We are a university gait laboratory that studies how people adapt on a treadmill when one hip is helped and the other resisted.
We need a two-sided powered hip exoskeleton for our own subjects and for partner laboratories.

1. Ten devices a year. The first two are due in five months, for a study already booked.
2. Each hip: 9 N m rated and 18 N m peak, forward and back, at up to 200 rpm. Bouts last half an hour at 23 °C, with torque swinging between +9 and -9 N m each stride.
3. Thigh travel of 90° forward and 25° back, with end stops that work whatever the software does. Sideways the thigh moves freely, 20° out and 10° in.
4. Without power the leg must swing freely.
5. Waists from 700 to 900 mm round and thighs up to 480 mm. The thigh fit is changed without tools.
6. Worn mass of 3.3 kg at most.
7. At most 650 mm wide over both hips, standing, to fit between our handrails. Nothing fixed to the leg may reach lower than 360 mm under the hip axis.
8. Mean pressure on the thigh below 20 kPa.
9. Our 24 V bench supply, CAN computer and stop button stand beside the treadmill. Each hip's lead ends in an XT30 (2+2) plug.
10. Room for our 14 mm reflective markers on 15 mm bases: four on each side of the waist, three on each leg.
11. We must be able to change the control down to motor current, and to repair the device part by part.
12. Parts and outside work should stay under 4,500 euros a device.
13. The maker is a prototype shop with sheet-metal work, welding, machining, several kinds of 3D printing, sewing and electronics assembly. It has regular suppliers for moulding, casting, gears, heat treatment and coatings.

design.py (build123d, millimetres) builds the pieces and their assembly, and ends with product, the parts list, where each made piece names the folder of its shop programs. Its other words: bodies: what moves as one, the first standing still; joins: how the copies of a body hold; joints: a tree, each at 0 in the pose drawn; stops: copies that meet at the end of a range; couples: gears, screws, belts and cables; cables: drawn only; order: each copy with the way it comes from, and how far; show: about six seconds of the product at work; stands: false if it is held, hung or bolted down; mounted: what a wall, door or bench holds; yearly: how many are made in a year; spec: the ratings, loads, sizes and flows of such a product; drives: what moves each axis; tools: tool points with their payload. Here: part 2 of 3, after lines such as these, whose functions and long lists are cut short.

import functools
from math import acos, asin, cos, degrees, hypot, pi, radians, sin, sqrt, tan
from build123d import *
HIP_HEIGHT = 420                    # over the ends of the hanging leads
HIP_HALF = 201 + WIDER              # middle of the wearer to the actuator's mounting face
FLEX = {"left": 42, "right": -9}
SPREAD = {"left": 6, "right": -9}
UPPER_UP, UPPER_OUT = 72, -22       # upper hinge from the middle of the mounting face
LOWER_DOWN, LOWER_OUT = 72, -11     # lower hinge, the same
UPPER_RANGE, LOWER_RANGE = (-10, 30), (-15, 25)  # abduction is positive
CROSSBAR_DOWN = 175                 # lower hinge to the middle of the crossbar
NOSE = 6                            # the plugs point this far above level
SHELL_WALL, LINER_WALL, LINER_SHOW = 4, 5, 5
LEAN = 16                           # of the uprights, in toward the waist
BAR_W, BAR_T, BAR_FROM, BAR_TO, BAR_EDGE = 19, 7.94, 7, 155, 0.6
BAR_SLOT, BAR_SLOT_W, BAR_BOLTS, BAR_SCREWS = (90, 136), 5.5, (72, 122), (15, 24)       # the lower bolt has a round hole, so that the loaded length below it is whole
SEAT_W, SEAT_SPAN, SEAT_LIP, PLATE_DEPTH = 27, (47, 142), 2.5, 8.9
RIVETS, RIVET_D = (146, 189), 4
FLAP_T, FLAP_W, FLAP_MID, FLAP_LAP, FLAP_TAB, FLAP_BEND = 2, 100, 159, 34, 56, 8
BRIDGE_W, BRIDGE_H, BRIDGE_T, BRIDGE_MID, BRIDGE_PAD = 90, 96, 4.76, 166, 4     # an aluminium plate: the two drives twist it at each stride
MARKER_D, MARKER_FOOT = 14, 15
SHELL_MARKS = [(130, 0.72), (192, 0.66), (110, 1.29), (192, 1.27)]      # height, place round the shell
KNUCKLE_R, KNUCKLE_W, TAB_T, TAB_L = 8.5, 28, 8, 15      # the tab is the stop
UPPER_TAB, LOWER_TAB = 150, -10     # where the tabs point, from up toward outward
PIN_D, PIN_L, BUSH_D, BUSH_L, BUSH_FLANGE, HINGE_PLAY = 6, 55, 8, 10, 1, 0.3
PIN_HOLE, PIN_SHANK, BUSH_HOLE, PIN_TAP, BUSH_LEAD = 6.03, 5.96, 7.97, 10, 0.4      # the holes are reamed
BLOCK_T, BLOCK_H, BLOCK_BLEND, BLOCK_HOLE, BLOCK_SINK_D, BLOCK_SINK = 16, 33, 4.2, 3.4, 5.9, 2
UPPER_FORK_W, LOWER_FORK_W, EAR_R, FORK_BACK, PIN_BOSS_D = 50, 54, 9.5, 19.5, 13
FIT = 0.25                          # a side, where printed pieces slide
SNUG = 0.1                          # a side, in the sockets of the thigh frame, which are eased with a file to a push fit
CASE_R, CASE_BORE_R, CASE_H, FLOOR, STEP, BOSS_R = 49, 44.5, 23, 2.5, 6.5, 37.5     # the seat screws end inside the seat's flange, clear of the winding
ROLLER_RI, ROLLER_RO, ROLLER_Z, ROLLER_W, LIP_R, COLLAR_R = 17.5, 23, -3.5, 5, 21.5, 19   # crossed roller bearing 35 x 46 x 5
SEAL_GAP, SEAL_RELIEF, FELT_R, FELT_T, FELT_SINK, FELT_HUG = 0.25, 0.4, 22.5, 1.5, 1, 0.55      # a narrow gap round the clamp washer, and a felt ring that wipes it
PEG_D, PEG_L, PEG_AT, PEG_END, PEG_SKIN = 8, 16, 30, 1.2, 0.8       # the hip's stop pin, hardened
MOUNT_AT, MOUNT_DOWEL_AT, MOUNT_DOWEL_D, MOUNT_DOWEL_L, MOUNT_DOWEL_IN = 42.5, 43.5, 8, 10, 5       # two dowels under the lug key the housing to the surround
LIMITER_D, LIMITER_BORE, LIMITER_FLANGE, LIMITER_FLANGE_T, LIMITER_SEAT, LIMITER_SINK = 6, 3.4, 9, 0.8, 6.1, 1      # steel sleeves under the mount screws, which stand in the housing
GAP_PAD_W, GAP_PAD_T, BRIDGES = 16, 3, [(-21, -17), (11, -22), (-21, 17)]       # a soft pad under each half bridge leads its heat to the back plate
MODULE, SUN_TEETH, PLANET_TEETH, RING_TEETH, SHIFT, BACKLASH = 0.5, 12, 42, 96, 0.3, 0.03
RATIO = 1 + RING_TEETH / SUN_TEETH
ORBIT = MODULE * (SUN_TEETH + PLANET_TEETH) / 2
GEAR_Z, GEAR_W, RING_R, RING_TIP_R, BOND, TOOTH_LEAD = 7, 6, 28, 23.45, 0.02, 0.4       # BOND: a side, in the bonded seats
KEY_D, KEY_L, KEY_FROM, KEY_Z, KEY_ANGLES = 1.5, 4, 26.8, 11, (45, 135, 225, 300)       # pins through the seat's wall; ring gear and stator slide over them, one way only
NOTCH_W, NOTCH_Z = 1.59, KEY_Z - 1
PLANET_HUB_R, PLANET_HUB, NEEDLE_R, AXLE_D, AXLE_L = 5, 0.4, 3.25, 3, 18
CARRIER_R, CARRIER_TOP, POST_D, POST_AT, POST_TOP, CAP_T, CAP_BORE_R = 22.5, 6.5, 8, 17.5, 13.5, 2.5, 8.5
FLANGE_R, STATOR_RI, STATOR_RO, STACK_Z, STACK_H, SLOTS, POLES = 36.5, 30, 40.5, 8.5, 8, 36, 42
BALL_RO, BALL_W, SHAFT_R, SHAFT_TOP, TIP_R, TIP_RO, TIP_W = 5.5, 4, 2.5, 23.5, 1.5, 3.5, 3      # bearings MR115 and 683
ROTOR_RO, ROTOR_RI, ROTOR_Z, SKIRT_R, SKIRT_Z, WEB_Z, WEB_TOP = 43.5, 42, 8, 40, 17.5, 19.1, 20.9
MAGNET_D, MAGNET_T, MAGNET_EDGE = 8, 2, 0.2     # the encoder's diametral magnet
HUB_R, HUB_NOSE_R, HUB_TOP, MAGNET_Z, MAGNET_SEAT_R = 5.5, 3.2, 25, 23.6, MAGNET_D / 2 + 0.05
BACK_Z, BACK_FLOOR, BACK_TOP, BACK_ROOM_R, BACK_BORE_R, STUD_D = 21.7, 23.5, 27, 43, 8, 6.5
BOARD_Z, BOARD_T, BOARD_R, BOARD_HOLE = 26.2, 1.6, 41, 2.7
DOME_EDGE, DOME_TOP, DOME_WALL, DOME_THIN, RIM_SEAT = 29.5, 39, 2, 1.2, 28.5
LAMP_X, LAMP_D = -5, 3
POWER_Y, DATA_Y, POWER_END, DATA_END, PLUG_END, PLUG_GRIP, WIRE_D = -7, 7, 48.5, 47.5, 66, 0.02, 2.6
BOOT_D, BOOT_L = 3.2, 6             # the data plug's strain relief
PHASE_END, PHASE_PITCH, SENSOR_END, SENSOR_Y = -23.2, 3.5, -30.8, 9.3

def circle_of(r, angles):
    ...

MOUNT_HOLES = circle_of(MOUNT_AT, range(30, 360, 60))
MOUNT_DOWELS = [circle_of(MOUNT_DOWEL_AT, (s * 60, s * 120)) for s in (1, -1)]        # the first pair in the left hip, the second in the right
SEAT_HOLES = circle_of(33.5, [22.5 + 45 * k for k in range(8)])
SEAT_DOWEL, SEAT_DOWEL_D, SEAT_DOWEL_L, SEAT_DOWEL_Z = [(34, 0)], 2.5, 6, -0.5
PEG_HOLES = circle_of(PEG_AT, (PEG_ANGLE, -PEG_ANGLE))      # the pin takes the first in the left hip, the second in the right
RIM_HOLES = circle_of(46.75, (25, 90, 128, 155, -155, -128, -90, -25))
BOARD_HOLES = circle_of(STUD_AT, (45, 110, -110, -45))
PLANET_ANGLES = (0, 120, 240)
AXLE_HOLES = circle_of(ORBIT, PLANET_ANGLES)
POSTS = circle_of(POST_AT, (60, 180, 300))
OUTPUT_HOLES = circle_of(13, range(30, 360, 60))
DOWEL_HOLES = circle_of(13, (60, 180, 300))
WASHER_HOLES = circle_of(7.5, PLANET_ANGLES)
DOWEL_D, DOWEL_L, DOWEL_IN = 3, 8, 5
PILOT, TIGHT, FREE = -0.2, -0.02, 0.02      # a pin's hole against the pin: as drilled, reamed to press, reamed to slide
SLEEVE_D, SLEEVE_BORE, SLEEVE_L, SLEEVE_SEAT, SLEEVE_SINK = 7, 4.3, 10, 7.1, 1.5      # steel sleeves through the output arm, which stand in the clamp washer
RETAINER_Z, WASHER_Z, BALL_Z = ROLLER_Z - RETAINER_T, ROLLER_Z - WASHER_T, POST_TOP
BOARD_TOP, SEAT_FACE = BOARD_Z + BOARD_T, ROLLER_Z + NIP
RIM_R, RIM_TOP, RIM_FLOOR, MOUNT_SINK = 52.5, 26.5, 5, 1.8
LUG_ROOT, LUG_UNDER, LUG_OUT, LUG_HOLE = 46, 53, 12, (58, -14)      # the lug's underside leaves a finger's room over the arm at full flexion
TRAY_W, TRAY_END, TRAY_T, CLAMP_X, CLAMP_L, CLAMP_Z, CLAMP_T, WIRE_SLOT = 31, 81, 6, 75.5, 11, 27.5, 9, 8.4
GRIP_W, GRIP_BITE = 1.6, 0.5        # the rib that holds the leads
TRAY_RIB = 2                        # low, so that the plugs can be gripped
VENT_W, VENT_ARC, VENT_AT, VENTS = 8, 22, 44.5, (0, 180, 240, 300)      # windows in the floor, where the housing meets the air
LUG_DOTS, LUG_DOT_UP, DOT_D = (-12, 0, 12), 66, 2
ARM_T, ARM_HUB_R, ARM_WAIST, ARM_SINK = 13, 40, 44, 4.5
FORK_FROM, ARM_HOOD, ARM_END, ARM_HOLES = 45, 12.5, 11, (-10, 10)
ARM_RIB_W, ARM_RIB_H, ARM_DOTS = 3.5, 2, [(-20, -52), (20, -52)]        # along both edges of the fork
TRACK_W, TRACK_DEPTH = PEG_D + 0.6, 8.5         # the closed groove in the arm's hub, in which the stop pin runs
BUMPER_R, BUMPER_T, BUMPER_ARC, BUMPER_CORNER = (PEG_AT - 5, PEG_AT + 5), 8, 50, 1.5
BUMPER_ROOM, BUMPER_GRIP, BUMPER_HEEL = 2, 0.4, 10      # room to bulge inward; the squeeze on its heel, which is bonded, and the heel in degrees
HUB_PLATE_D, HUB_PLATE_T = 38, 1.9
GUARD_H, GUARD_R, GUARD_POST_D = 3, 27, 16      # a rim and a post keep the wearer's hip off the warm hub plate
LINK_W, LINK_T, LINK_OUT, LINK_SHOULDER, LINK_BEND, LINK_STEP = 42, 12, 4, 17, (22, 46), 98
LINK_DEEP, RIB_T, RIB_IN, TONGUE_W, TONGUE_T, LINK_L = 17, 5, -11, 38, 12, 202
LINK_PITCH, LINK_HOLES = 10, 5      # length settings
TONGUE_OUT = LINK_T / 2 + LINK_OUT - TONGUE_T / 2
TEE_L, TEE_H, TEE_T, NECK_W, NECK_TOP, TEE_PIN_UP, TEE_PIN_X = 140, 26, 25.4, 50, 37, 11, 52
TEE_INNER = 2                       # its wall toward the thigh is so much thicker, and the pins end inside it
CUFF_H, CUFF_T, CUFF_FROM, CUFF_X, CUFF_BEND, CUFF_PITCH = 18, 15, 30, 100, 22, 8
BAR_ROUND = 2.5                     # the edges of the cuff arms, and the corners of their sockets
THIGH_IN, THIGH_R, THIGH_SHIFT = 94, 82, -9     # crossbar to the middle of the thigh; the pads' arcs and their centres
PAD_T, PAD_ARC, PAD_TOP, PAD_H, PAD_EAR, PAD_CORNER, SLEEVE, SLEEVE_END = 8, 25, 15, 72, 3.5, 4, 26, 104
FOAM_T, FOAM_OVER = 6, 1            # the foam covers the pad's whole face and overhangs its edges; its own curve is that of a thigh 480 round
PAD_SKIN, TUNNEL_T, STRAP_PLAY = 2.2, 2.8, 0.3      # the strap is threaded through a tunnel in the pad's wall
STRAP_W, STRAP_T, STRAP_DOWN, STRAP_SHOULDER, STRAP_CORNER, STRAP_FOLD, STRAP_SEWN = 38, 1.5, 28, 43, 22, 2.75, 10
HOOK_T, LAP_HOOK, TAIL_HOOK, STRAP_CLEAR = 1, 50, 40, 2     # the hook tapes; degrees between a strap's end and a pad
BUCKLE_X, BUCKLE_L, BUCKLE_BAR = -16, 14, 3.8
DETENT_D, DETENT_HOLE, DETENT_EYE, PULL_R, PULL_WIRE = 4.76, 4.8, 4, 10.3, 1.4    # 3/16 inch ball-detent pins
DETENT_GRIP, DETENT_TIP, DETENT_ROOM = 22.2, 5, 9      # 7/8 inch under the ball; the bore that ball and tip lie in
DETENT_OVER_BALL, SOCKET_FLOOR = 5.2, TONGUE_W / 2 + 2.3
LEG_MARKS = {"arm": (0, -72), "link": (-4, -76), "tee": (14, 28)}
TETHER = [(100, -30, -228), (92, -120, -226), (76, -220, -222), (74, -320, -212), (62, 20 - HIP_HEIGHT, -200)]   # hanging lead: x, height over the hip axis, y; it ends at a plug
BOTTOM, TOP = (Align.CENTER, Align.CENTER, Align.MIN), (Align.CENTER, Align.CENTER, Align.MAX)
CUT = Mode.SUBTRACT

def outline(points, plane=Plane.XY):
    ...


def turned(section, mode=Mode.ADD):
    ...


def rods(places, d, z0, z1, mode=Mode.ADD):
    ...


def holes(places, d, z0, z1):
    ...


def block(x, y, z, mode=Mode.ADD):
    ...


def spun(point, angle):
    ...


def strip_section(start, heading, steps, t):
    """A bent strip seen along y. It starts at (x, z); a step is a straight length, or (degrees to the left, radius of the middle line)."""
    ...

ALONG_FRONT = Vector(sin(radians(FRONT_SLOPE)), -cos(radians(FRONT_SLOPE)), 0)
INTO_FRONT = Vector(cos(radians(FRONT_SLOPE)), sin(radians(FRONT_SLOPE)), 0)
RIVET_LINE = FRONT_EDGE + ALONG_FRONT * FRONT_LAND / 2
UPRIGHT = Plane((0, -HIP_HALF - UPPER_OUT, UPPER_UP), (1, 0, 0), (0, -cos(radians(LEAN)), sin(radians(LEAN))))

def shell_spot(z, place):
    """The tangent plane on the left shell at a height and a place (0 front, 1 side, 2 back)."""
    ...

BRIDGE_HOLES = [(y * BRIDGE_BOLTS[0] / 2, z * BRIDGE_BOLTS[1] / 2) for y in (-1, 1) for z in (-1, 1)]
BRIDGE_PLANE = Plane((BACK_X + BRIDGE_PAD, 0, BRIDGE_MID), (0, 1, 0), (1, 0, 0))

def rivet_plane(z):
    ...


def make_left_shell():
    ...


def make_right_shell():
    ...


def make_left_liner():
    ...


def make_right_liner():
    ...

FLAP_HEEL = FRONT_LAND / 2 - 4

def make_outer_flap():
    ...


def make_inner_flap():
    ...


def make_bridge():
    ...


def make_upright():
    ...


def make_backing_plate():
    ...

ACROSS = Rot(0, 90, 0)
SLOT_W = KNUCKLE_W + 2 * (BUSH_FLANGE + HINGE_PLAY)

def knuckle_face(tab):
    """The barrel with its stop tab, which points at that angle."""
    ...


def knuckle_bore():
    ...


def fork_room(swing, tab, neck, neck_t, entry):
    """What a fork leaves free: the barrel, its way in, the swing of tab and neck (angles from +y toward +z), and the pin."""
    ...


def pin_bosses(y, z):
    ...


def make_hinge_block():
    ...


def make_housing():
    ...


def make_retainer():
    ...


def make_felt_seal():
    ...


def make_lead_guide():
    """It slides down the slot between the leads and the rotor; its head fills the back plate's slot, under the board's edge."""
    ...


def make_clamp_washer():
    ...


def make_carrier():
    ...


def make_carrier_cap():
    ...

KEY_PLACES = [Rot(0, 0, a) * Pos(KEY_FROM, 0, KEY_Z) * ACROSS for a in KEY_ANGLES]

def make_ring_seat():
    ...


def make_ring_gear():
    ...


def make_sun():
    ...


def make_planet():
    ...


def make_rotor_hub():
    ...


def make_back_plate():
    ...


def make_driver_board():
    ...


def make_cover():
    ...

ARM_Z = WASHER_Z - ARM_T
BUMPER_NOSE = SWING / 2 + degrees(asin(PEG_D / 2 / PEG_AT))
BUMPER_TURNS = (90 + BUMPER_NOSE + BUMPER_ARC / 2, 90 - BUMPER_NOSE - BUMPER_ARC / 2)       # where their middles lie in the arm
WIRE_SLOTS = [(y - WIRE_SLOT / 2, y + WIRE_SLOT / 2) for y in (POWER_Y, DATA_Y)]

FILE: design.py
@functools.cache
def make_left_surround():
    with BuildPart() as part:
        rods([(0, 0)], 2 * RIM_R, -RIM_FLOOR, RIM_TOP)
        fillet(part.edges().group_by(Axis.Z)[-1], 1.2)
        # lug of the upper hinge
        with BuildSketch(Plane.YZ):
            with Locations((UPPER_UP, UPPER_OUT)):
                Circle(EAR_R)
            Polygon((LUG_ROOT, -RIM_FLOOR), (LUG_UNDER - 3, -RIM_FLOOR), (LUG_UNDER, -RIM_FLOOR - 3), (LUG_UNDER, UPPER_OUT - EAR_R + 4), (LUG_UNDER + 4, UPPER_OUT - EAR_R), (UPPER_UP, UPPER_OUT - EAR_R),
                    (UPPER_UP + 7, UPPER_OUT + 6), (UPPER_UP + 6, UPPER_OUT + 14), (UPPER_UP - 3, 1), (RIM_R, LUG_OUT), (LUG_ROOT, LUG_OUT), align=None)
        extrude(amount=UPPER_FORK_W / 2, both=True)
        pin_bosses(UPPER_UP, UPPER_OUT)
        with Locations(*[Pos(s * UPPER_FORK_W / 2, *LUG_HOLE) * ACROSS for s in (-1, 1)]):
            Cylinder(1.25, 5, mode=CUT)
        holes([(x, LUG_DOT_UP) for x in LUG_DOTS], DOT_D, 0, LUG_OUT)
        with Locations((0, UPPER_UP, UPPER_OUT)):
            add(fork_room([a - LEAN for a in UPPER_RANGE], UPPER_TAB, 0, BLOCK_T, UPPER_TAB - 180 - LEAN), mode=CUT)
            block((-SLOT_W / 2, SLOT_W / 2), (-5, EAR_R), (-EAR_R - 1, 0), CUT)
        # cable tray
        nose = Plane.XY.rotated((0, 0, NOSE))
        with BuildSketch(Plane((0, 0, 0), nose.x_dir, -nose.y_dir)):
            Polygon((CASE_R - 2, RIM_TOP - 16), (RIM_R + 12, RIM_TOP - TRAY_T), (TRAY_END, RIM_TOP - TRAY_T), (TRAY_END, RIM_TOP), (CASE_R - 2, RIM_TOP), align=None)
        extrude(amount=TRAY_W / 2, both=True)
        with Locations(nose):
            block((CLAMP_X - CLAMP_L / 2, TRAY_END), (-TRAY_W / 2, TRAY_W / 2), (RIM_TOP, CLAMP_Z))
            for y in (-TRAY_W / 2 + 1.25, 0, TRAY_W / 2 - 1.25):      # ribs beside and between the plugs
                block((RIM_R, CLAMP_X - CLAMP_L / 2 - FIT), (y - 1.25, y + 1.25), (RIM_TOP, RIM_TOP + TRAY_RIB))
            holes([(CLAMP_X, 0)], 4, CLAMP_Z, RIM_TOP - TRAY_T)
            holes(MOUNT_HOLES, LIMITER_D + TIGHT, -RIM_FLOOR, 0)
            holes(MOUNT_HOLES, LIMITER_FLANGE + 2 * FIT + 0.5, MOUNT_SINK - RIM_FLOOR, -40)
            holes(MOUNT_DOWELS[0], MOUNT_DOWEL_D + TIGHT, -RIM_FLOOR, 0)
        with BuildSketch(nose):
            for a in VENTS:
                SlotArc(Edge.make_three_point_arc(*circle_of(VENT_AT, (a - VENT_ARC / 2, a, a + VENT_ARC / 2))), VENT_W)
        extrude(amount=-RIM_FLOOR, mode=CUT)
        turned([(0, -RIM_FLOOR), (BOSS_R + FIT, -RIM_FLOOR), (BOSS_R + FIT, 0), (CASE_R + FIT, 0), (CASE_R + FIT, RIM_TOP - 0.6), (CASE_R + FIT + 0.6, RIM_TOP), (0, RIM_TOP)], CUT)
    return part.part


def make_right_surround():
    with BuildPart() as part:
        add(make_left_surround())
        mirror(about=Plane.XZ, mode=Mode.REPLACE)
    return part.part


def make_cable_cap():
    with BuildPart() as cap:
        Box(CLAMP_L, TRAY_W, CLAMP_T, align=BOTTOM)
        fillet(cap.edges().filter_by(Axis.Z), 2)
        chamfer(cap.edges().group_by(Axis.Z)[-1], 0.6)
        for slot in WIRE_SLOTS:
            block((-CLAMP_L, CLAMP_L), slot, (0, WIRE_D + 0.1), CUT)
            block((-GRIP_W / 2, GRIP_W / 2), slot, (WIRE_D - GRIP_BITE, WIRE_D + 0.1))
        holes([(0, 0)], 3.4, 0, CLAMP_T)
        holes([(0, 0)], 6, CLAMP_T - 3, CLAMP_T)
    return cap.part


def sector(radii, angles):
    """A piece of ring between two radii and two angles."""
    with BuildSketch(mode=Mode.PRIVATE) as face:
        with BuildLine():
            inner, outer = (ThreePointArc(*circle_of(r, (angles[0], sum(angles) / 2, angles[1]))) for r in radii)
            Line(inner @ 0, outer @ 0)
            Line(inner @ 1, outer @ 1)
        make_face()
    return face.sketch


def bumper_face():
    with BuildSketch(mode=Mode.PRIVATE) as face:
        add(sector(BUMPER_R, (-BUMPER_ARC / 2, BUMPER_ARC / 2)))
        fillet(face.vertices(), BUMPER_CORNER)
    return face.sketch


def track_face():
    """The stop pin's groove, with a pocket for a bumper at each end."""
    with BuildSketch(mode=Mode.PRIVATE) as face:
        add(sector((PEG_AT - TRACK_W / 2, PEG_AT + TRACK_W / 2), (88 - BUMPER_NOSE, 92 + BUMPER_NOSE)))
        for s in (-1, 1):
            nose, heel, back = (90 + s * (BUMPER_NOSE + a) for a in (0, BUMPER_ARC - BUMPER_HEEL, BUMPER_ARC))
            for inside, end in ((BUMPER_R[0] - BUMPER_ROOM, heel), (BUMPER_R[0] + BUMPER_GRIP, back)):
                pocket = sector((inside, BUMPER_R[1]), sorted((nose, end)))
                add(pocket.face().fillet_2d(BUMPER_CORNER, pocket.vertices()))
    return face.sketch


def make_bumper():
    with BuildPart() as bumper:
        extrude(bumper_face(), BUMPER_T, dir=(0, 0, 1))
    return bumper.part


def make_output_arm():
    with BuildPart() as arm:
        top, end = LOWER_OUT + ARM_HOOD, -LOWER_DOWN - ARM_END
        back, shoulder = LOWER_OUT - FORK_BACK, -LOWER_DOWN + TAB_L + 3
        with BuildSketch(Plane.YZ) as side:
            Polygon((0, ARM_Z), (0, WASHER_Z), (-FORK_FROM, WASHER_Z), (-FORK_FROM, top), (end, top), (end, back), (shoulder, back), (-FORK_FROM + 3, ARM_Z), align=None)
            fillet([v for v in side.vertices() if abs(v.X - end) < 0.1 and v.Y < LOWER_OUT], 12)
            fillet([v for v in side.vertices() if abs(v.X - end) < 0.1 and v.Y > LOWER_OUT + 10], 1.5)
        extrude(amount=LOWER_FORK_W / 2, both=True)
        with BuildSketch():     # the waist between hub and fork
            Polygon((ARM_WAIST / 2, 0), (ARM_WAIST / 2, -ARM_HUB_R), (LOWER_FORK_W / 2, -FORK_FROM - 5), (LOWER_FORK_W / 2, 0), align=None)
            mirror(about=Plane.YZ)
        extrude(amount=-back, both=True, mode=CUT)
        rods([(0, 0)], 2 * ARM_HUB_R, ARM_Z, WASHER_Z)
        chamfer(arm.edges().filter_by(GeomType.CIRCLE).filter_by_position(Axis.Z, ARM_Z - 0.1, ARM_Z + 0.1), 2)
        with BuildSketch(Plane.YZ.offset(LOWER_FORK_W / 2 - ARM_RIB_W), Plane.YZ.offset(-LOWER_FORK_W / 2)):
            Polygon((-FORK_FROM - 5, top), (-FORK_FROM - 5 - ARM_RIB_H, top + ARM_RIB_H), (end + 1.5 + ARM_RIB_H, top + ARM_RIB_H), (end + 1.5, top), align=None)
        extrude(amount=ARM_RIB_W)
        holes([(0, 0)], 2 * RIM_R + 2, WASHER_Z, top + ARM_RIB_H)
        turned([(0, ARM_Z), (GUARD_R, ARM_Z), (GUARD_R - 5, ARM_Z - GUARD_H), (0, ARM_Z - GUARD_H)])
        pin_bosses(-LOWER_DOWN, LOWER_OUT)
        with Locations((0, -LOWER_DOWN, LOWER_OUT)):
            add(fork_room([-a for a in LOWER_RANGE[::-1]], LOWER_TAB, 180, LINK_T, 180), mode=CUT)
        extrude(Pos(0, 0, WASHER_Z) * track_face(), TRACK_DEPTH, dir=(0, 0, -1), mode=CUT)
        holes(OUTPUT_HOLES, SLEEVE_D + TIGHT, ARM_Z, WASHER_Z)
        holes([(0, 0)], HUB_PLATE_D + 1, ARM_Z - GUARD_H, ARM_Z + ARM_SINK)
        turned([(0, ARM_Z - GUARD_H), (GUARD_POST_D / 2, ARM_Z - GUARD_H, 1), (GUARD_POST_D / 2, ARM_Z + ARM_SINK), (0, ARM_Z + ARM_SINK)])
        holes([(x, -LOWER_DOWN + 6) for x in ARM_HOLES], 3, top, LOWER_OUT)
        holes(ARM_DOTS, DOT_D, top, top - 3)
    return arm.part


def hub_plate_face():
    with BuildSketch() as face:
        Circle(HUB_PLATE_D / 2)
        Circle(GUARD_POST_D / 2 + 0.5, mode=CUT)
        with Locations(*OUTPUT_HOLES):
            Circle(SLEEVE_BORE / 2, mode=CUT)
    return face.sketch


def make_hub_plate():       # the screws clamp it on the sleeves, and it holds the arm against the clamp washer
    with BuildPart() as plate:
        extrude(hub_plate_face(), -HUB_PLATE_T)
    return plate.part


# ================================================================ thigh frame
LINK_PIN = CROSSBAR_DOWN - TEE_PIN_UP
LINK_SETTINGS = [(0, -LINK_PIN + LINK_PITCH * (k - LINK_HOLES // 2)) for k in range(LINK_HOLES)]
CUFF_SETTINGS = [(TEE_PIN_X + CUFF_PITCH * k, 0) for k in (-2, -1, 0)]      # with the tee's inner holes: a step in, and two out
TEE_PINS = [(0, TEE_PIN_UP), (-TEE_PIN_X, 0), (TEE_PIN_X, 0)]
TEE_HOLES = TEE_PINS + [(s * CUFF_SETTINGS[0][0], 0) for s in (-1, 1)]
PAD_SETTINGS = [-THIGH_IN - CUFF_PITCH * k for k in (-1, 0, 1, 2)]      # for thighs to 425, 475, 520 and 570 round


def make_thigh_link():
    with BuildPart() as link:
        half, face = LINK_T / 2, LINK_T / 2 + LINK_OUT
        with BuildSketch(Plane.YZ):
            with BuildLine():
                outer = Spline((-LINK_BEND[0], half), (-LINK_BEND[1], face), tangents=((-1, 0), (-1, 0)))
                inner = Spline((-LINK_BEND[0], -half), (-LINK_BEND[1], face - LINK_DEEP), tangents=((-1, 0), (-1, 0)))
                Polyline(outer @ 0, (0, half), (0, -half), inner @ 0)
                Polyline(outer @ 1, (-LINK_L, face), (-LINK_L, face - TONGUE_T), (-LINK_STEP - 18, face - TONGUE_T), (-LINK_STEP - 6, face - LINK_DEEP), inner @ 1)
            make_face()
        extrude(amount=LINK_W / 2, both=True)
        with BuildSketch():
            with BuildLine():
                flank = Polyline((0, 0), (KNUCKLE_W / 2, 0), (KNUCKLE_W / 2, -LINK_SHOULDER), (LINK_W / 2 - 0.5, -LINK_SHOULDER - 2), (LINK_W / 2 - 0.5, -LINK_STEP), (TONGUE_W / 2, -LINK_STEP - 20), (TONGUE_W / 2, TONGUE_W / 2 - LINK_L + 0.5))
                RadiusArc(flank @ 1, (0, -LINK_L + 0.5), TONGUE_W / 2)
                mirror(about=Plane.YZ)
            make_face()
        extrude(amount=2 * LINK_T, both=True, mode=Mode.INTERSECT)
        # edge ribs
        with BuildSketch(Plane.XY.offset(RIB_IN)):
            Polygon((LINK_W / 2 - 3, -LINK_BEND[0] - 4), (LINK_W / 2 - 3, -LINK_STEP), (LINK_W / 2 + RIB_T - 1, -LINK_STEP), (LINK_W / 2 + 0.5, -LINK_BEND[0] - 4), align=None)
            mirror(about=Plane.YZ)
        extrude(amount=half - 0.5 - RIB_IN)
        chamfer(link.edges().filter_by_position(Axis.Z, RIB_IN - 0.1, RIB_IN + 0.1).group_by(Axis.Y)[-1], 4.5)
        extrude(Plane.YZ * knuckle_face(LOWER_TAB), KNUCKLE_W / 2, both=True)
        knuckle_bore()
        holes(LINK_SETTINGS, DETENT_HOLE, face - TONGUE_T, face)
    return link.part


def make_tee_block():
    with BuildPart() as tee:
        with BuildSketch() as face:
            Rectangle(TEE_L, TEE_H)
            Rectangle(NECK_W, NECK_TOP, align=(Align.CENTER, Align.MIN))
            fillet([v for v in face.vertices() if abs(v.X) < NECK_W and abs(v.Y - TEE_H / 2) < 0.1], 6)
        extrude(amount=TEE_T / 2)
        extrude(face.sketch, -TEE_T / 2 - TEE_INNER)
        chamfer([e for k in (0, -1) for e in tee.faces().sort_by(Axis.Z)[k].edges()], 1)
        Box(TONGUE_W + 2 * SNUG, 4 * NECK_TOP, TONGUE_T + 2 * SNUG, mode=CUT)
        with BuildSketch(Plane.YZ.offset(SOCKET_FLOOR), Plane.YZ.offset(-SOCKET_FLOOR - TEE_L)):
            RectangleRounded(CUFF_H + 2 * SNUG, CUFF_T + 2 * SNUG, BAR_ROUND)
        extrude(amount=TEE_L, mode=CUT)
        mouths = [tee.faces().sort_by(Axis.Y)[-1], *(tee.faces().sort_by(Axis.X)[k] for k in (0, -1))]
        chamfer([e for mouth in mouths for e in mouth.inner_wires()[0].edges()], 0.6)
        holes(TEE_HOLES, DETENT_HOLE, -TEE_T, TEE_T)
        holes(TEE_HOLES, DETENT_ROOM, -TEE_T, TEE_T / 2 - DETENT_GRIP)
    return tee.part


def make_cuff_arm():
    with BuildPart() as arm:
        middle, bend = CUFF_X - CUFF_T / 2, CUFF_BEND - CUFF_T / 2
        steps = [middle - bend - CUFF_FROM, (-90, bend), CUFF_PITCH - PAD_SETTINGS[-1] - bend]
        extrude(strip_section((CUFF_FROM, 0), 0, steps, CUFF_T), CUFF_H / 2, both=True)
        ends = [arm.faces().sort_by(Axis.X)[0], arm.faces().sort_by(Axis.Z)[0]]
        fillet([e for e in arm.edges().filter_by(Axis.Y, reverse=True) if not any(e in end.edges() for end in ends)], BAR_ROUND)
        chamfer(arm.faces().sort_by(Axis.X)[0].edges() + arm.faces().sort_by(Axis.Z)[0].edges(), 0.6)
        holes(CUFF_SETTINGS, DETENT_HOLE, -CUFF_T, CUFF_T)
        with Locations(*[(middle, 0, z) for z in PAD_SETTINGS]):
            Cylinder(DETENT_HOLE / 2, 2 * CUFF_T, rotation=(0, 90, 0), mode=CUT)
    return arm.part


def arc_path(radius, t, half_angle):
    """Start, heading and step of a piece of ring about y, on the +x side; radius is its inside."""
    return spun((radius + t / 2, 0), -half_angle), 90 - half_angle, [(2 * half_angle, radius + t / 2)]


def arc_section(radius, t, half_angle):
    return strip_section(*arc_path(radius, t, half_angle), t)


STRAP_R = THIGH_R + PAD_SKIN + 0.1 + STRAP_T / 2
SLEEVE_X = SLEEVE_END - THIGH_SHIFT
FOAM_ARC, FOAM_H = PAD_ARC + degrees(FOAM_OVER / THIGH_R), PAD_H + 2 * FOAM_OVER


def make_pad():
    with BuildPart() as pad:
        extrude(Pos(0, PAD_TOP, 0) * arc_section(THIGH_R, PAD_T, PAD_ARC), PAD_H, dir=(0, -1, 0))
        fillet([e for e in pad.edges().filter_by(Plane.XZ) if e.geom_type == GeomType.LINE], PAD_CORNER)
        with BuildSketch(Plane.YZ.offset(THIGH_R + 3)):
            RectangleRounded(SLEEVE, SLEEVE, 2.5)
        extrude(amount=SLEEVE_X - THIGH_R - 3)
        chamfer(pad.faces().sort_by(Axis.X)[-1].edges(), 1)
        with BuildSketch(Plane.XY):     # gusset under the sleeve
            Polygon((THIGH_R + 4, 1 - SLEEVE / 2), (THIGH_R + 4, -SLEEVE / 2 - 24), (THIGH_R + PAD_T, -SLEEVE / 2 - 24), (SLEEVE_X - 10, 1 - SLEEVE / 2), align=None)
        extrude(amount=5, both=True)
        band, wide = Pos(0, -STRAP_DOWN, 0), STRAP_W / 2 + STRAP_PLAY
        extrude(band * arc_section(THIGH_R + PAD_SKIN, TUNNEL_T, PAD_ARC + 1), wide, both=True, mode=CUT)
        for s in (-1, 1):       # the tunnel's mouths, between the ears
            extrude(band * Rot(0, s * PAD_ARC, 0) * arc_section(THIGH_R + PAD_SKIN + 1, PAD_T, PAD_EAR), wide, both=True, mode=CUT)
        with BuildSketch():
            with Locations((CUFF_X - THIGH_SHIFT - CUFF_T / 2, 0)):
                RectangleRounded(CUFF_T + 2 * SNUG, CUFF_H + 2 * SNUG, BAR_ROUND)
        extrude(amount=SLEEVE, both=True, mode=CUT)
        with Locations(ACROSS):
            holes([(0, 0)], DETENT_ROOM, THIGH_R - 1, SLEEVE_X - DETENT_GRIP)       # room for the pin's ball, under the foam
            holes([(0, 0)], DETENT_HOLE, THIGH_R, SLEEVE_X)
    return pad.part


def make_pad_foam():
    with BuildPart() as foam:
        extrude(arc_section(THIGH_R - FOAM_T, FOAM_T, FOAM_ARC), FOAM_H / 2, both=True)
        fillet([e for e in foam.edges().filter_by(Plane.XZ) if e.geom_type == GeomType.LINE], PAD_CORNER)
    return foam.part


# Past a pad's edge the straps bend round the thigh: by a shoulder on its outside, by a corner on its inside.
STRAP_FREE = PAD_ARC + STRAP_CLEAR      # the angle at which they leave the pads
STRAP_TURN, STRAP_LAYER = 90 - STRAP_FREE, STRAP_T + HOOK_T     # from a strap to the one hooked on it
SHOULDER_X = THIGH_SHIFT + (STRAP_R - STRAP_SHOULDER) * cos(radians(STRAP_FREE))    # the shoulder's centre
SHOULDER_Z = (STRAP_R - STRAP_SHOULDER) * sin(radians(STRAP_FREE))
STRAP_RUN = THIGH_SHIFT + (STRAP_R - STRAP_CORNER) * cos(radians(STRAP_FREE))       # the run on the inside of the thigh: its half length and its z
STRAP_INNER = -(STRAP_R - STRAP_CORNER) * sin(radians(STRAP_FREE)) - STRAP_CORNER
CLIMB = acos((STRAP_SHOULDER - STRAP_CORNER) / (STRAP_SHOULDER + STRAP_LAYER - STRAP_CORNER))     # in which the rear strap rises over the front one
LAP_START, LAP_ARC = STRAP_TURN - STRAP_CLEAR, STRAP_TURN - degrees(CLIMB)      # how far the rear and the front strap's ends run down the shoulders
BUCKLE_Z = STRAP_INNER - STRAP_FOLD


def strap_fold(lap, rise=30, ease=4):
    """The steps from a buckle's bar back to a tail that lies lap off the strap, and how far from the bar the tail begins."""
    ramp = (2 * STRAP_FOLD - lap - (ease + STRAP_FOLD) * (1 - cos(radians(rise)))) / sin(radians(rise))
    return [(180 + rise, STRAP_FOLD), ramp, (-rise, ease)], (ease + STRAP_FOLD) * sin(radians(rise)) + ramp * cos(radians(rise))


def buckle_strap_path():
    """Start, heading and steps: from the loop that is sewn round the buckle, through the front pad, and over the outside of the thigh."""
    lap, bar = STRAP_T + 0.1, BUCKLE_X - BUCKLE_L / 2
    fold, reach = strap_fold(lap)
    steps = [STRAP_SEWN, *fold[::-1], bar + STRAP_RUN, (-STRAP_TURN, STRAP_CORNER), (-2 * STRAP_FREE, STRAP_R), (-STRAP_TURN, STRAP_SHOULDER),
             2 * SHOULDER_X, (-LAP_ARC, STRAP_SHOULDER)]
    return (bar - reach - STRAP_SEWN, STRAP_INNER - lap), 0, steps


def lap_start(radius):
    x, z = spun((radius, 0), 90 + LAP_START)
    return (x - SHOULDER_X, z + SHOULDER_Z), LAP_START

def strap_path():
    """From its hooked end on the buckle strap, through the rear pad and the buckle, and back to the rear pad."""
    over, bar = STRAP_SHOULDER + STRAP_LAYER, BUCKLE_X + BUCKLE_L / 2
    fold, reach = strap_fold(STRAP_LAYER)
    steps = [(-LAP_START, over), 2 * SHOULDER_X, (degrees(CLIMB) - STRAP_TURN, over), (-degrees(CLIMB), STRAP_CORNER), (STRAP_SHOULDER - STRAP_CORNER) * tan(CLIMB),
             (-2 * STRAP_FREE, STRAP_R), (-STRAP_TURN, STRAP_CORNER), STRAP_RUN - bar, *fold, STRAP_RUN - bar - reach, (STRAP_TURN, STRAP_CORNER + STRAP_LAYER)]
    return *lap_start(over), steps


def lap_hook_path():
    radius = STRAP_SHOULDER + STRAP_LAYER / 2
    return *lap_start(radius), [(-LAP_START, radius), LAP_HOOK - radians(LAP_START) * radius]


def tail_hook_path():
    radius = STRAP_CORNER + STRAP_LAYER / 2
    straight = TAIL_HOOK - radians(STRAP_TURN) * radius
    return (STRAP_RUN - straight, STRAP_INNER - STRAP_LAYER / 2), 0, [straight, (STRAP_TURN, radius)]


def webbing(path, t):
    with BuildPart() as strap:
        extrude(strip_section(*path, t), STRAP_W / 2, both=True)
    return strap.part


def make_thigh_strap():
    return webbing(strap_path(), STRAP_T)


def make_buckle_strap():
    return webbing(buckle_strap_path(), STRAP_T)


def make_lap_hook():
    return webbing(lap_hook_path(), HOOK_T)


def make_tail_hook():
    return webbing(tail_hook_path(), HOOK_T)


# ================================================================ bought parts
def socket(across, top, depth):
    extrude(outline(circle_of(across / sqrt(3), range(0, 360, 60)), Plane.XY.offset(top)), -depth, mode=CUT)


@functools.cache
def make_cap_screw(d, length):
    with BuildPart() as screw:
        head, key = {2: (3.8, 1.5), 3: (5.5, 2.5), 4: (7, 3)}[d]
        turned([(0, -length), (d / 2, -length, d / 8), (d / 2, 0), (head / 2, 0), (head / 2, d, d / 10), (0, d)])
        socket(key, d, 0.55 * d)
    return screw.part


@functools.cache
def make_button_screw(d, length):
    with BuildPart() as screw:
        head, high = 1.9 * d, 0.55 * d
        with BuildSketch(Plane.XZ):
            with BuildLine():
                Polyline((0.38 * d, high), (0, high), (0, -length), (0.38 * d, -length), (d / 2, 0.12 * d - length), (d / 2, 0), (head / 2, 0), (head / 2, 0.08 * d))
                RadiusArc((head / 2, 0.08 * d), (0.38 * d, high), -d)
            make_face()
        revolve(axis=Axis.Z)
        socket({2.5: 1.5, 3: 2, 4: 2.5, 5: 3}[d], high, 0.35 * d)
    return screw.part


@functools.cache
def make_sunk_screw(length):
    with BuildPart() as screw:
        turned([(0, -length), (1.25, -length, 0.25), (1.25, -1.55), (2.8, 0), (0, 0)])
        socket(1.5, 0, 1.1)
    return screw.part


@functools.cache
def make_tube(inside, outside, z0, z1):
    with BuildPart() as tube:
        turned([(inside / 2, z0), (outside / 2, z0), (outside / 2, z1), (inside / 2, z1)])
    return tube.part


@functools.cache
def make_dowel(d, length):
    with BuildPart() as pin:
        turned([(0, 0), (d / 2, 0, d / 10), (d / 2, length, d / 10), (0, length)])
    return pin.part


def make_encoder_magnet():
    with BuildPart() as magnet:
        turned([(0, 0), (MAGNET_D / 2, 0, MAGNET_EDGE), (MAGNET_D / 2, MAGNET_T, MAGNET_EDGE), (0, MAGNET_T)])
    return magnet.part


def make_limiter():
    with BuildPart() as sleeve:
        under = MOUNT_SINK - RIM_FLOOR
        turned([(LIMITER_BORE / 2, LIMITER_SINK), (LIMITER_D / 2, LIMITER_SINK, 0.3), (LIMITER_D / 2, under), (LIMITER_FLANGE / 2, under),
                (LIMITER_FLANGE / 2, under - LIMITER_FLANGE_T), (LIMITER_BORE / 2, under - LIMITER_FLANGE_T)])
    return sleeve.part


def make_gap_pad():
    with BuildPart() as pad:
        Box(GAP_PAD_W, GAP_PAD_W, GAP_PAD_T, align=BOTTOM)
    return pad.part


def make_rivet():       # as set
    with BuildPart() as rivet:
        grip = SHELL_WALL + FLAP_T
        head = [(3.5, 0), (3.1, 1.1), (2, 2), (0, 2.4)]
        turned([*[(r, -grip - z) for r, z in head[::-1]], (RIVET_D / 2, -grip), (RIVET_D / 2, 0), *head])
    return rivet.part


def make_hinge_pin():
    with BuildPart() as pin:
        half = PIN_L / 2
        turned([(0, -half), (PIN_SHANK / 2, -half, 0.3), (PIN_SHANK / 2, half, 0.3), (0, half)])
        for s in (-1, 1):
            holes([(0, 0)], 4, s * half, s * (half - PIN_TAP))
    return pin.part


def make_bush():
    with BuildPart() as bush:
        turned([(PIN_D / 2 + 0.02, BUSH_FLANGE - BUSH_L), (BUSH_D / 2, BUSH_FLANGE - BUSH_L, 0.3), (BUSH_D / 2, 0), (6, 0), (6, BUSH_FLANGE), (PIN_D / 2 + 0.02, BUSH_FLANGE)])
    return bush.part


COIL_Z = (STACK_Z - 1.5, STACK_Z + STACK_H + 1.5)


def make_stator():
    with BuildPart() as stator:
        turned([(STATOR_RI, STACK_Z), (STATOR_RI + 3, STACK_Z), (STATOR_RI + 3, STACK_Z + STACK_H), (STATOR_RI, STACK_Z + STACK_H)])
        with PolarLocations(0, SLOTS, 180 / SLOTS):
            block((STATOR_RI + 2.5, STATOR_RO - 1), (-2.5, 2.5), COIL_Z)
            block((STATOR_RO - 1, STATOR_RO - 0.1), (-2.8, 2.8), (STACK_Z, STACK_Z + STACK_H))
        with Locations(*[Rot(0, 0, a) for a in KEY_ANGLES]):
            block((STATOR_RI - 1, KEY_FROM + KEY_L + 0.2), (-NOTCH_W / 2, NOTCH_W / 2), COIL_Z, CUT)
    return stator.part


def make_rotor_ring():
    with BuildPart() as ring:
        turned([(ROTOR_RI, ROTOR_Z), (ROTOR_RO, ROTOR_Z), (ROTOR_RO, WEB_Z + 0.8), (ROTOR_RI, WEB_Z + 0.8)])
        with PolarLocations(0, POLES):
            block((STATOR_RO + 0.4, ROTOR_RI + 0.2), (-2.5, 2.5), (STACK_Z, STACK_Z + STACK_H))
    return ring.part


# y, width, height; x of the socket's back, of its mouth and of the plug's end
SOCKETS = {"power": (POWER_Y, 10.2, 5.2, POWER_END - 15, POWER_END, PLUG_END), "data": (DATA_Y, 7.5, 4.4, DATA_END - 5.5, DATA_END, PLUG_END - BOOT_L),
           "phase": (0, 12, 5.2, PHASE_END + 14.5, PHASE_END, PHASE_END - 9.3), "sensor": (SENSOR_Y, 4.2, 2.9, SENSOR_END + 5, SENSOR_END, SENSOR_END - 3)}


def plug_nose(kind, grip, mode):
    """The keyed end of a plug: one corner is cut off."""
    y, w, h, back, mouth, _ = SOCKETS[kind]
    a, b = w / 2 - 0.8 + grip, h / 2 - 0.8 + grip
    key = outline([(-a, -b), (a, -b), (a, b / 2), (a - b / 2, b), (-a, b)], Plane((mouth, y, BOARD_TOP + h / 2), (0, 1, 0), (1, 0, 0)))
    extrude(key, 4, dir=Vector(back - mouth, 0, 0).normalized(), mode=mode)


def make_socket(kind):
    y, w, h, back, mouth, _ = SOCKETS[kind]
    with BuildPart() as part:
        block((back, mouth), (y - w / 2, y + w / 2), (BOARD_TOP, BOARD_TOP + h))
        plug_nose(kind, 0, CUT)
    return part.part


def make_plug(kind):
    y, w, h, _, mouth, end = SOCKETS[kind]
    with BuildPart() as plug:
        block((mouth, end), (y - w / 2, y + w / 2), (BOARD_TOP + 0.1, BOARD_TOP + h))
        fillet(plug.edges().filter_by(Axis.X), h / 4)
        plug_nose(kind, PLUG_GRIP, Mode.ADD)
        if kind == "data":
            with Locations(Pos(end, y, BOARD_TOP + h / 2 - 0.4) * ACROSS):
                Cylinder(BOOT_D / 2, BOOT_L, align=BOTTOM)
    return plug.part


def make_tether_plug():
    with BuildPart() as plug:
        Box(16, 7, 20, align=TOP)
        fillet(plug.edges().filter_by(Axis.Z), 1.5)
        block((-6.5, 6.5), (-2, 2), (-20, -14), CUT)
    return plug.part


def make_detent_pin():
    with BuildPart() as pin:
        r, tip = DETENT_D / 2, -DETENT_GRIP - DETENT_TIP
        turned([(0, tip), (r, tip, 0.8), (r, 0), (3.2, 0), (3.2, 1), (r, 1), (r, DETENT_EYE + 2.5, 0.5), (0, DETENT_EYE + 2.5)])
        with Locations((DETENT_OVER_BALL - r - 1.3, 0, -DETENT_GRIP - 1.2)):
            Sphere(1.3)
        with Locations((0, 0, DETENT_EYE)):
            Cylinder(1.1, 2 * DETENT_D, rotation=(0, 90, 0), mode=CUT)
    return pin.part


def make_pull_ring():
    with BuildPart() as ring:
        with Locations((0, -PULL_R, 0)):
            Torus(PULL_R, PULL_WIRE / 2)
    return ring.part


def make_buckle():
    with BuildPart() as loop:
        with BuildSketch():
            RectangleRounded(BUCKLE_L + BUCKLE_BAR + 1, STRAP_W + 9, 3.5)
            Rectangle(2 * BUCKLE_L, STRAP_W + 1, mode=CUT)
        extrude(amount=BUCKLE_BAR / 2 + 0.3, both=True)
        with Locations((-BUCKLE_L / 2, 0), (BUCKLE_L / 2, 0)):
            Cylinder(BUCKLE_BAR / 2, STRAP_W + 3, rotation=(90, 0, 0))
    return loop.part


def make_marker():
    with BuildPart() as marker:
        with Locations((0, 0, MARKER_D / 2 + 0.5)):
            Sphere(MARKER_D / 2)
        Cone(MARKER_FOOT / 2, MARKER_FOOT / 2 - 1, 1.2, align=BOTTOM)
    return marker.part


# ================================================================ where things stand
SIDES = ("left", "right")
HAND = {"left": 1, "right": -1}
PELVIS = Pos(0, 0, HIP_HEIGHT)
FLIP = Rot(180, 0, 0)
UPRIGHTS = [PELVIS * Rot(0, 0, turn) * UPRIGHT.location for turn in (0, 180)]
MOUNTS = [PELVIS * Plane((0, -HAND[s] * HIP_HALF, 0), (1, 0, 0), (0, -HAND[s], 0)).location for s in SIDES]
DRIVES = [m * Rot(0, 0, HAND[s] * NOSE) for m, s in zip(MOUNTS, SIDES)]
CARRIER_TURNS = [-FLEX["left"] - NOSE, 180 + FLEX["right"] + NOSE]      # each carrier in its housing
OUTPUTS = [d * Rot(0, 0, a) for d, a in zip(DRIVES, CARRIER_TURNS)]
ROTORS = [d * Rot(0, 0, RATIO * a + 180 / SUN_TEETH) for d, a in zip(DRIVES, CARRIER_TURNS)]
PLANETS = [d * Pos(*spun((ORBIT, 0), a + p)) * Rot(0, 0, (a + p) * (1 - RING_TEETH / PLANET_TEETH)) for d, a in zip(DRIVES, CARRIER_TURNS) for p in PLANET_ANGLES]
LOWER_FORKS = [o * Pos(0, -LOWER_DOWN, LOWER_OUT) for o in OUTPUTS]
LINKS = [f * Rot(-SPREAD[s], 0, 0) for f, s in zip(LOWER_FORKS, SIDES)]
TEES = [k * Pos(0, -CROSSBAR_DOWN, TONGUE_OUT) for k in LINKS]
THIGHS = [t * Pos(0, 0, -THIGH_IN) for t in TEES]
CUFF_ARMS = [t * Rot(0, 0, turn) for t in TEES for turn in (0, 180)]
PADS = [t * Rot(0, turn, 0) * Pos(THIGH_SHIFT, 0, 0) for t in THIGHS for turn in (0, 180)]
STRAPS = [t * Pos(0, -STRAP_DOWN, 0) * Rot(0, 0, turn) for t, turn in zip(THIGHS, (0, 180))]
HINGES = [m * Pos(0, HAND[s] * UPPER_UP, UPPER_OUT) for m, s in zip(MOUNTS, SIDES)] + LOWER_FORKS
TEE_DETENTS = [t * Pos(x, y, TEE_T / 2) * Rot(0, 0, HAND[s] * FLEX[s]) for t, s in zip(TEES, SIDES) for x, y in TEE_PINS]
RING_LIFTS = (0, 0, 0, 90)
PAD_DETENTS = [p * Pos(SLEEVE_X, 0, 0) * ACROSS * Rot(0, 0, a) for p, a in zip(PADS, RING_LIFTS)]
MIRRORED = lambda p: Plane(Vector(p.origin.X, -p.origin.Y, p.origin.Z), Vector(p.x_dir.X, -p.x_dir.Y, p.x_dir.Z), Vector(p.z_dir.X, -p.z_dir.Y, p.z_dir.Z))
BOTH = lambda planes: [PELVIS * p.location for p in [*planes, *map(MIRRORED, planes)]]
RIVET_PLACES = BOTH([rivet_plane(z) for z in RIVETS])
FLAP_ROOT = RIVET_LINE + INTO_FRONT * SHELL_WALL + ALONG_FRONT * FLAP_HEEL + Vector(0, 0, FLAP_MID)
OUTER_FLAP_AT = PELVIS * Plane(FLAP_ROOT, -ALONG_FRONT, INTO_FRONT).location * Pos(0, 0, FLAP_T)
INNER_FLAP_AT = PELVIS * MIRRORED(Plane(FLAP_ROOT, -ALONG_FRONT, INTO_FRONT)).location
BRIDGE_AT = PELVIS * BRIDGE_PLANE.location
MARKS = BOTH([shell_spot(*spot) for spot in SHELL_MARKS]) + [
    place for o, k, t in zip(OUTPUTS, LINKS, TEES) for place in
    (o * Pos(*LEG_MARKS["arm"], LOWER_OUT + ARM_HOOD), k * Pos(*LEG_MARKS["link"], LINK_T / 2 + LINK_OUT), t * Pos(*LEG_MARKS["tee"], TEE_T / 2))]
TETHER_PLUGS = [Pos(TETHER[-1][0], HAND[s] * TETHER[-1][2], HIP_HEIGHT + TETHER[-1][1]) for s in SIDES]


def each(frames, places, z, flip=False):
    return [f * Pos(x, y, z) * (FLIP if flip else Location()) for f in frames for x, y in places]


def copies(places, part):
    return [place * part for place in places]


if __name__ == "__main__":
    assembly = Compound(children=[
        PELVIS * make_left_shell(),  # Left shell-1
        PELVIS * make_right_shell(),  # Right shell-1
        PELVIS * make_left_liner(),  # Left liner-1
        PELVIS * make_right_liner(),  # Right liner-1
        OUTER_FLAP_AT * make_outer_flap(),  # Outer flap-1
        INNER_FLAP_AT * make_inner_flap(),  # Inner flap-1
        *copies(RIVET_PLACES, make_rivet()),  # Flap rivet
        BRIDGE_AT * make_bridge(),  # Rear bridge-1
        *copies(each([BRIDGE_AT], BRIDGE_HOLES, 0), make_tube(4, 5, -6, 0)),  # Bridge insert
        *copies(each([BRIDGE_AT], BRIDGE_HOLES, BRIDGE_T), make_tube(4.3, 9, 0, 0.8)),  # Bridge washer
        *copies(each([BRIDGE_AT], BRIDGE_HOLES, BRIDGE_T + 0.8), make_button_screw(4, 12)),  # Bridge screw
        *copies(each(UPRIGHTS, [(0, 0)], -PLATE_DEPTH), make_backing_plate()),  # Backing plate
        *copies(UPRIGHTS, make_upright()),  # Upright
        *copies(each(UPRIGHTS, [(0, s) for s in BAR_BOLTS], BAR_T / 2), make_tube(5.3, 10, 0, 1)),  # Upright washer
        *copies(each(UPRIGHTS, [(0, s) for s in BAR_BOLTS], BAR_T / 2 + 1), make_button_screw(5, 20)),  # Upright screw
        *copies(UPRIGHTS, make_hinge_block()),  # Hinge block
        *copies(each(UPRIGHTS, [(0, s) for s in BAR_SCREWS], BLOCK_T / 2 - BLOCK_SINK), make_cap_screw(3, 8)),  # Block screw
        *copies([h * Rot(0, 90 * s, 0) * Pos(0, 0, KNUCKLE_W / 2) for h in HINGES for s in (-1, 1)], make_bush()),  # Hinge bush
        *copies([h * ACROSS for h in HINGES], make_hinge_pin()),  # Hinge pin
        *copies([h * Rot(0, 90 * s, 0) * Pos(0, 0, PIN_L / 2) for h in HINGES for s in (-1, 1)], make_button_screw(4, 8)),  # Hinge screw
        MOUNTS[0] * make_left_surround(),  # Left surround-1
        MOUNTS[1] * make_right_surround(),  # Right surround-1
        *copies(each(DRIVES, MOUNT_HOLES, 0), make_limiter()),  # Mount sleeve
        *copies(each(DRIVES, MOUNT_HOLES, MOUNT_SINK - RIM_FLOOR - LIMITER_FLANGE_T, True), make_button_screw(3, 10)),  # Mount screw
        *copies([d * Pos(*hole, MOUNT_DOWEL_IN - MOUNT_DOWEL_L) for d, pair in zip(DRIVES, MOUNT_DOWELS) for hole in pair], make_dowel(MOUNT_DOWEL_D, MOUNT_DOWEL_L)),  # Mount dowel
        *copies(DRIVES, make_housing()),  # Housing
        *copies(each(DRIVES, [(0, 0)], ROLLER_Z), make_tube(41, 2 * ROLLER_RO, 0, ROLLER_W)),  # Output bearing outer
        *copies(each(OUTPUTS, [(0, 0)], ROLLER_Z), make_tube(2 * ROLLER_RI, 40.9, 0, ROLLER_W)),  # Output bearing inner
        *copies(DRIVES, make_retainer()),  # Bearing retainer
        *copies(each(DRIVES, [(0, 0)], RETAINER_Z + FELT_SINK), make_felt_seal()),  # Felt seal
        *copies([d * Pos(*hole, PEG_END - PEG_L) for d, hole in zip(DRIVES, PEG_HOLES)], make_dowel(PEG_D, PEG_L)),  # Stop pin
        *copies(each(DRIVES, SEAT_DOWEL, SEAT_DOWEL_Z), make_dowel(SEAT_DOWEL_D, SEAT_DOWEL_L)),  # Seat dowel
        *copies(each(DRIVES, SEAT_HOLES, RETAINER_Z, True), make_sunk_screw(12)),  # Seat screw
        *copies(DRIVES, make_ring_seat()),  # Ring gear seat
        *copies(DRIVES, make_ring_gear()),  # Ring gear
        *copies([d * k for d in DRIVES for k in KEY_PLACES], make_dowel(KEY_D, KEY_L)),  # Ring key
        *copies(DRIVES, make_stator()),  # Stator
        *copies(each(DRIVES, [(0, 0)], BALL_Z), make_tube(7, 2 * BALL_RO, 0, BALL_W)),  # Rotor bearing outer
        *copies(each(ROTORS, [(0, 0)], BALL_Z), make_tube(2 * SHAFT_R, 6.9, 0, BALL_W)),  # Rotor bearing inner
        *copies(ROTORS, make_sun()),  # Sun pinion
        *copies(ROTORS, make_rotor_hub()),  # Rotor hub
        *copies(ROTORS, make_rotor_ring()),  # Rotor ring
        *copies(each(ROTORS, [(0, 0)], MAGNET_Z), make_encoder_magnet()),  # Encoder magnet
        *copies(OUTPUTS, make_carrier()),  # Carrier
        *copies(each(OUTPUTS, [(0, 0)], CARRIER_TOP - TIP_W), make_tube(4.4, 2 * TIP_RO, 0, TIP_W)),  # Sun bearing outer
        *copies(each(ROTORS, [(0, 0)], CARRIER_TOP - TIP_W), make_tube(2 * TIP_R, 4.3, 0, TIP_W)),  # Sun bearing inner
        *copies(each(OUTPUTS, AXLE_HOLES, ROLLER_Z + 0.5), make_dowel(AXLE_D, AXLE_L)),  # Planet pin
        *copies(PLANETS, make_planet()),  # Planet
        *copies(PLANETS, make_tube(AXLE_D + 0.04, 2 * NEEDLE_R, GEAR_Z, GEAR_Z + GEAR_W)),  # Needle bearing
        *copies(OUTPUTS, make_carrier_cap()),  # Carrier cap
        *copies(each(OUTPUTS, POSTS, POST_TOP + CAP_T), make_sunk_screw(8)),  # Cap screw
        *copies(OUTPUTS, make_clamp_washer()),  # Clamp washer
        *copies(each(OUTPUTS, WASHER_HOLES, WASHER_Z, True), make_sunk_screw(8)),  # Clamp screw
        *copies(each(OUTPUTS, DOWEL_HOLES, ROLLER_Z + DOWEL_IN - DOWEL_L), make_dowel(DOWEL_D, DOWEL_L)),  # Output dowel
        *copies(DRIVES, make_back_plate()),  # Back plate
        *copies(DRIVES, make_lead_guide()),  # Lead guide
        *copies(each(DRIVES, BRIDGES, BACK_FLOOR), make_gap_pad()),  # Gap pad
        *copies(each(DRIVES, [(0, 0)], BOARD_Z), make_driver_board()),  # Driver board
        *copies(each(DRIVES, BOARD_HOLES, BOARD_TOP), make_button_screw(2.5, 6)),  # Board screw
        *copies(DRIVES, make_socket("power")),  # Power socket
        *copies(DRIVES, make_socket("data")),  # Data socket
        *copies(DRIVES, make_socket("phase")),  # Phase socket
        *copies(DRIVES, make_plug("phase")),  # Phase plug
        *copies(DRIVES, make_socket("sensor")),  # Sensor socket
        *copies(DRIVES, make_plug("sensor")),  # Sensor plug
        *copies(DRIVES, make_cover()),  # Cover
        *copies(each(DRIVES, [(LAMP_X, 0)], DOME_TOP - 10), make_dowel(LAMP_D, 10)),  # Light pipe
        *copies(each(DRIVES, RIM_HOLES, RIM_SEAT), make_cap_screw(2, 10)),  # Cover screw
        *copies(DRIVES, make_plug("power")),  # Power plug
        *copies(DRIVES, make_plug("data")),  # Data plug
        *copies(each(DRIVES, [(CLAMP_X, 0)], CLAMP_Z), make_tube(3, 4, -4, 0)),  # Tray insert
        *copies(each(DRIVES, [(CLAMP_X, 0)], CLAMP_Z), make_cable_cap()),  # Cable cap
        *copies(each(DRIVES, [(CLAMP_X, 0)], CLAMP_Z + CLAMP_T - 3), make_cap_screw(3, 10)),  # Tray screw
        *copies(TETHER_PLUGS, make_tether_plug()),  # Tether plug
        *copies(OUTPUTS, make_output_arm()),  # Output arm
        *copies([o * Rot(0, 0, a) * Pos(0, 0, WASHER_Z - TRACK_DEPTH) for o in OUTPUTS for a in BUMPER_TURNS], make_bumper()),  # Stop bumper
        *copies(each(OUTPUTS, OUTPUT_HOLES, WASHER_Z + SLEEVE_SINK), make_tube(SLEEVE_BORE, SLEEVE_D, -SLEEVE_L, 0)),  # Output sleeve
        *copies(each(OUTPUTS, [(0, 0)], ARM_Z + ARM_SINK), make_hub_plate()),  # Hub plate
        *copies(each(OUTPUTS, OUTPUT_HOLES, ARM_Z + ARM_SINK - HUB_PLATE_T, True), make_button_screw(4, 20)),  # Output screw
        *copies(LINKS, make_thigh_link()),  # Thigh link
        *copies(TEES, make_tee_block()),  # Tee block
        *copies(CUFF_ARMS, make_cuff_arm()),  # Cuff arm
        *copies(PADS, make_pad()),  # Thigh pad
        *copies([p * Pos(0, PAD_TOP - PAD_H / 2, 0) for p in PADS], make_pad_foam()),  # Pad foam
        *copies(STRAPS, make_thigh_strap()),  # Thigh strap
        *copies(STRAPS, make_buckle_strap()),  # Buckle strap
        *copies(STRAPS, make_lap_hook()),  # Lap hook tape
        *copies(STRAPS, make_tail_hook()),  # Tail hook tape
        *copies([s * Pos(BUCKLE_X, 0, BUCKLE_Z) for s in STRAPS], make_buckle()),  # Strap buckle
        *copies(TEE_DETENTS + PAD_DETENTS, make_detent_pin()),  # Detent pin
        *copies([d * Pos(0, 0, DETENT_EYE) for d in TEE_DETENTS] + [d * Pos(0, 0, DETENT_EYE) * Rot(-a, 0, 0) for d, a in zip(PAD_DETENTS, RING_LIFTS)], make_pull_ring()),  # Pull ring
        *copies(MARKS, make_marker()),  # Marker
    ])


# ================================================================ the product
def point(frame, *xyz):
    return [round(v, 3) for v in (frame * Pos(*xyz)).position]


def heading(frame, *xyz):
    return [round(v, 5) for v in (frame * Pos(*xyz)).position - frame.position]


def named(piece, side, count=1, first=0):
    """The copies of a piece on one side (0 left, 1 right), where each side has count of them."""
    return [f"{piece}-{first + side * count + k + 1}" for k in range(count)]


def put(what, frame=None, way=(0, 0, 1), travel=40):
    return {"put": what, "from": heading(frame, *way), "travel": travel} if frame else {"put": what}


def pinned(parts, hinge):
    """The steps that close a hinge: its pin, then a screw from each side."""
    return [put([part], hinge, (way, 0, 0), travel) for part, way, travel in zip(parts, (-1, -1, 1), (60, 20, 20))]


def made(folder, material, finish, **more):
    return {"folder": folder, "material": material, "finish": finish, **more}


WHITE, BLACK, WEBBING, STEEL = "#f1f1ee plastic", "black plastic", "#141416 fabric", "steel"
ALU, DARK_ALU, HARD_ALU = "aluminium 6061-T6", "black anodised aluminium", "aluminium 7075-T6"
ROLLER = "crossed roller bearing CRBT355A 35 x 46 x 5"
MOTOR = "frameless BLDC motor 8108, 36 slots, 42 magnets, 24 V, wound to order for 0.084 Nm/A, 12.5 A rated, 27.5 A peak, keyed bore, 10k NTC in the winding"
BALL = "ball bearing MR115ZZ 5 x 11 x 4"
DETENT = "ball-detent ring pin 3/16 x 7/8 inch"
PIECES = {
    "Left shell": made("left_shell", "PA12", WHITE),
    "Right shell": made("right_shell", "PA12", WHITE),
    "Left liner": made("left_liner", "foam", "#a9adb2 foam"),
    "Right liner": made("right_liner", "foam", "#a9adb2 foam"),
    "Outer flap": made("outer_flap", "fabric", WEBBING),
    "Inner flap": made("inner_flap", "fabric", WEBBING),
    "Rear bridge": made("rear_bridge", ALU, "aluminium"),
    "Backing plate": made("backing_plate", ALU, "aluminium"),
    "Upright": made("upright", HARD_ALU, DARK_ALU),
    "Hinge block": made("hinge_block", HARD_ALU, "#f1f1ee paint"),
    "Left surround": made("left_surround", "PA12", WHITE),
    "Right surround": made("right_surround", "PA12", WHITE),
    "Cable cap": made("cable_cap", "PA12", WHITE),
    "Housing": made("housing", ALU, DARK_ALU),
    "Bearing retainer": made("bearing_retainer", ALU, DARK_ALU),
    "Felt seal": made("felt_seal", "felt", "grey felt"),
    "Ring gear seat": made("ring_seat", ALU, "aluminium"),
    "Ring gear": made("ring_gear", "alloy steel 42CrMo4", STEEL),
    "Sun pinion": made("sun", "case-hardening steel 16MnCr5", STEEL),
    "Planet": made("planet", "case-hardening steel 16MnCr5", STEEL),
    "Rotor hub": made("rotor_hub", HARD_ALU, "aluminium"),
    "Carrier": made("carrier", HARD_ALU, "aluminium"),
    "Carrier cap": made("carrier_cap", HARD_ALU, "aluminium"),
    "Clamp washer": made("clamp_washer", HARD_ALU, "aluminium"),
    "Back plate": made("back_plate", ALU, DARK_ALU),
    "Lead guide": made("lead_guide", "PA12", WHITE),
    "Driver board": made("driver_board", "FR4", "green"),
    "Cover": made("cover", "resin", "#262a3a plastic"),
    "Output arm": made("output_arm", "PA12", WHITE),
    "Stop bumper": made("stop_bumper", "rubber", "#c8761e rubber"),       # polyurethane rubber of 95 Shore A
    "Hub plate": made("hub_plate", HARD_ALU, "aluminium"),
    "Thigh link": made("thigh_link", "PA12", WHITE),
    "Tee block": made("tee_block", "PA12", WHITE),
    "Cuff arm": made("cuff_arm", "PA12", WHITE),
    "Thigh pad": made("thigh_pad", "PA12", WHITE),
    "Pad foam": made("pad_foam", "foam", "black foam"),
    "Thigh strap": made("thigh_strap", "fabric", WEBBING),
    "Buckle strap": made("buckle_strap", "fabric", WEBBING),
    "Lap hook tape": made("lap_hook", "fabric", WEBBING),
    "Tail hook tape": made("tail_hook", "fabric", WEBBING),
    "Stator": {"bought": MOTOR, "material": "copper", "finish": "copper", "grams": 125},
    "Rotor ring": {"bought": MOTOR, "material": "steel", "finish": STEEL, "grams": 52},
    "Output bearing outer": {"bought": ROLLER, "material": "steel", "finish": STEEL, "grams": 12},
    "Output bearing inner": {"bought": ROLLER, "material": "steel", "finish": STEEL, "grams": 11},
    "Rotor bearing outer": {"bought": BALL, "material": "steel", "finish": STEEL, "grams": 1},
    "Rotor bearing inner": {"bought": BALL, "material": "steel", "finish": STEEL, "grams": 0.5},
    "Sun bearing outer": {"bought": "BEARING 683"},
    "Sun bearing inner": {"bought": "BEARING 683"},
    "Needle bearing": {"bought": "drawn-cup needle bearing HK0306 3 x 6.5 x 6", "material": "steel", "finish": STEEL, "grams": 1},
    "Planet pin": {"bought": "hardened and ground pin 3 h5 x 18", "material": "steel", "finish": STEEL, "grams": 1},
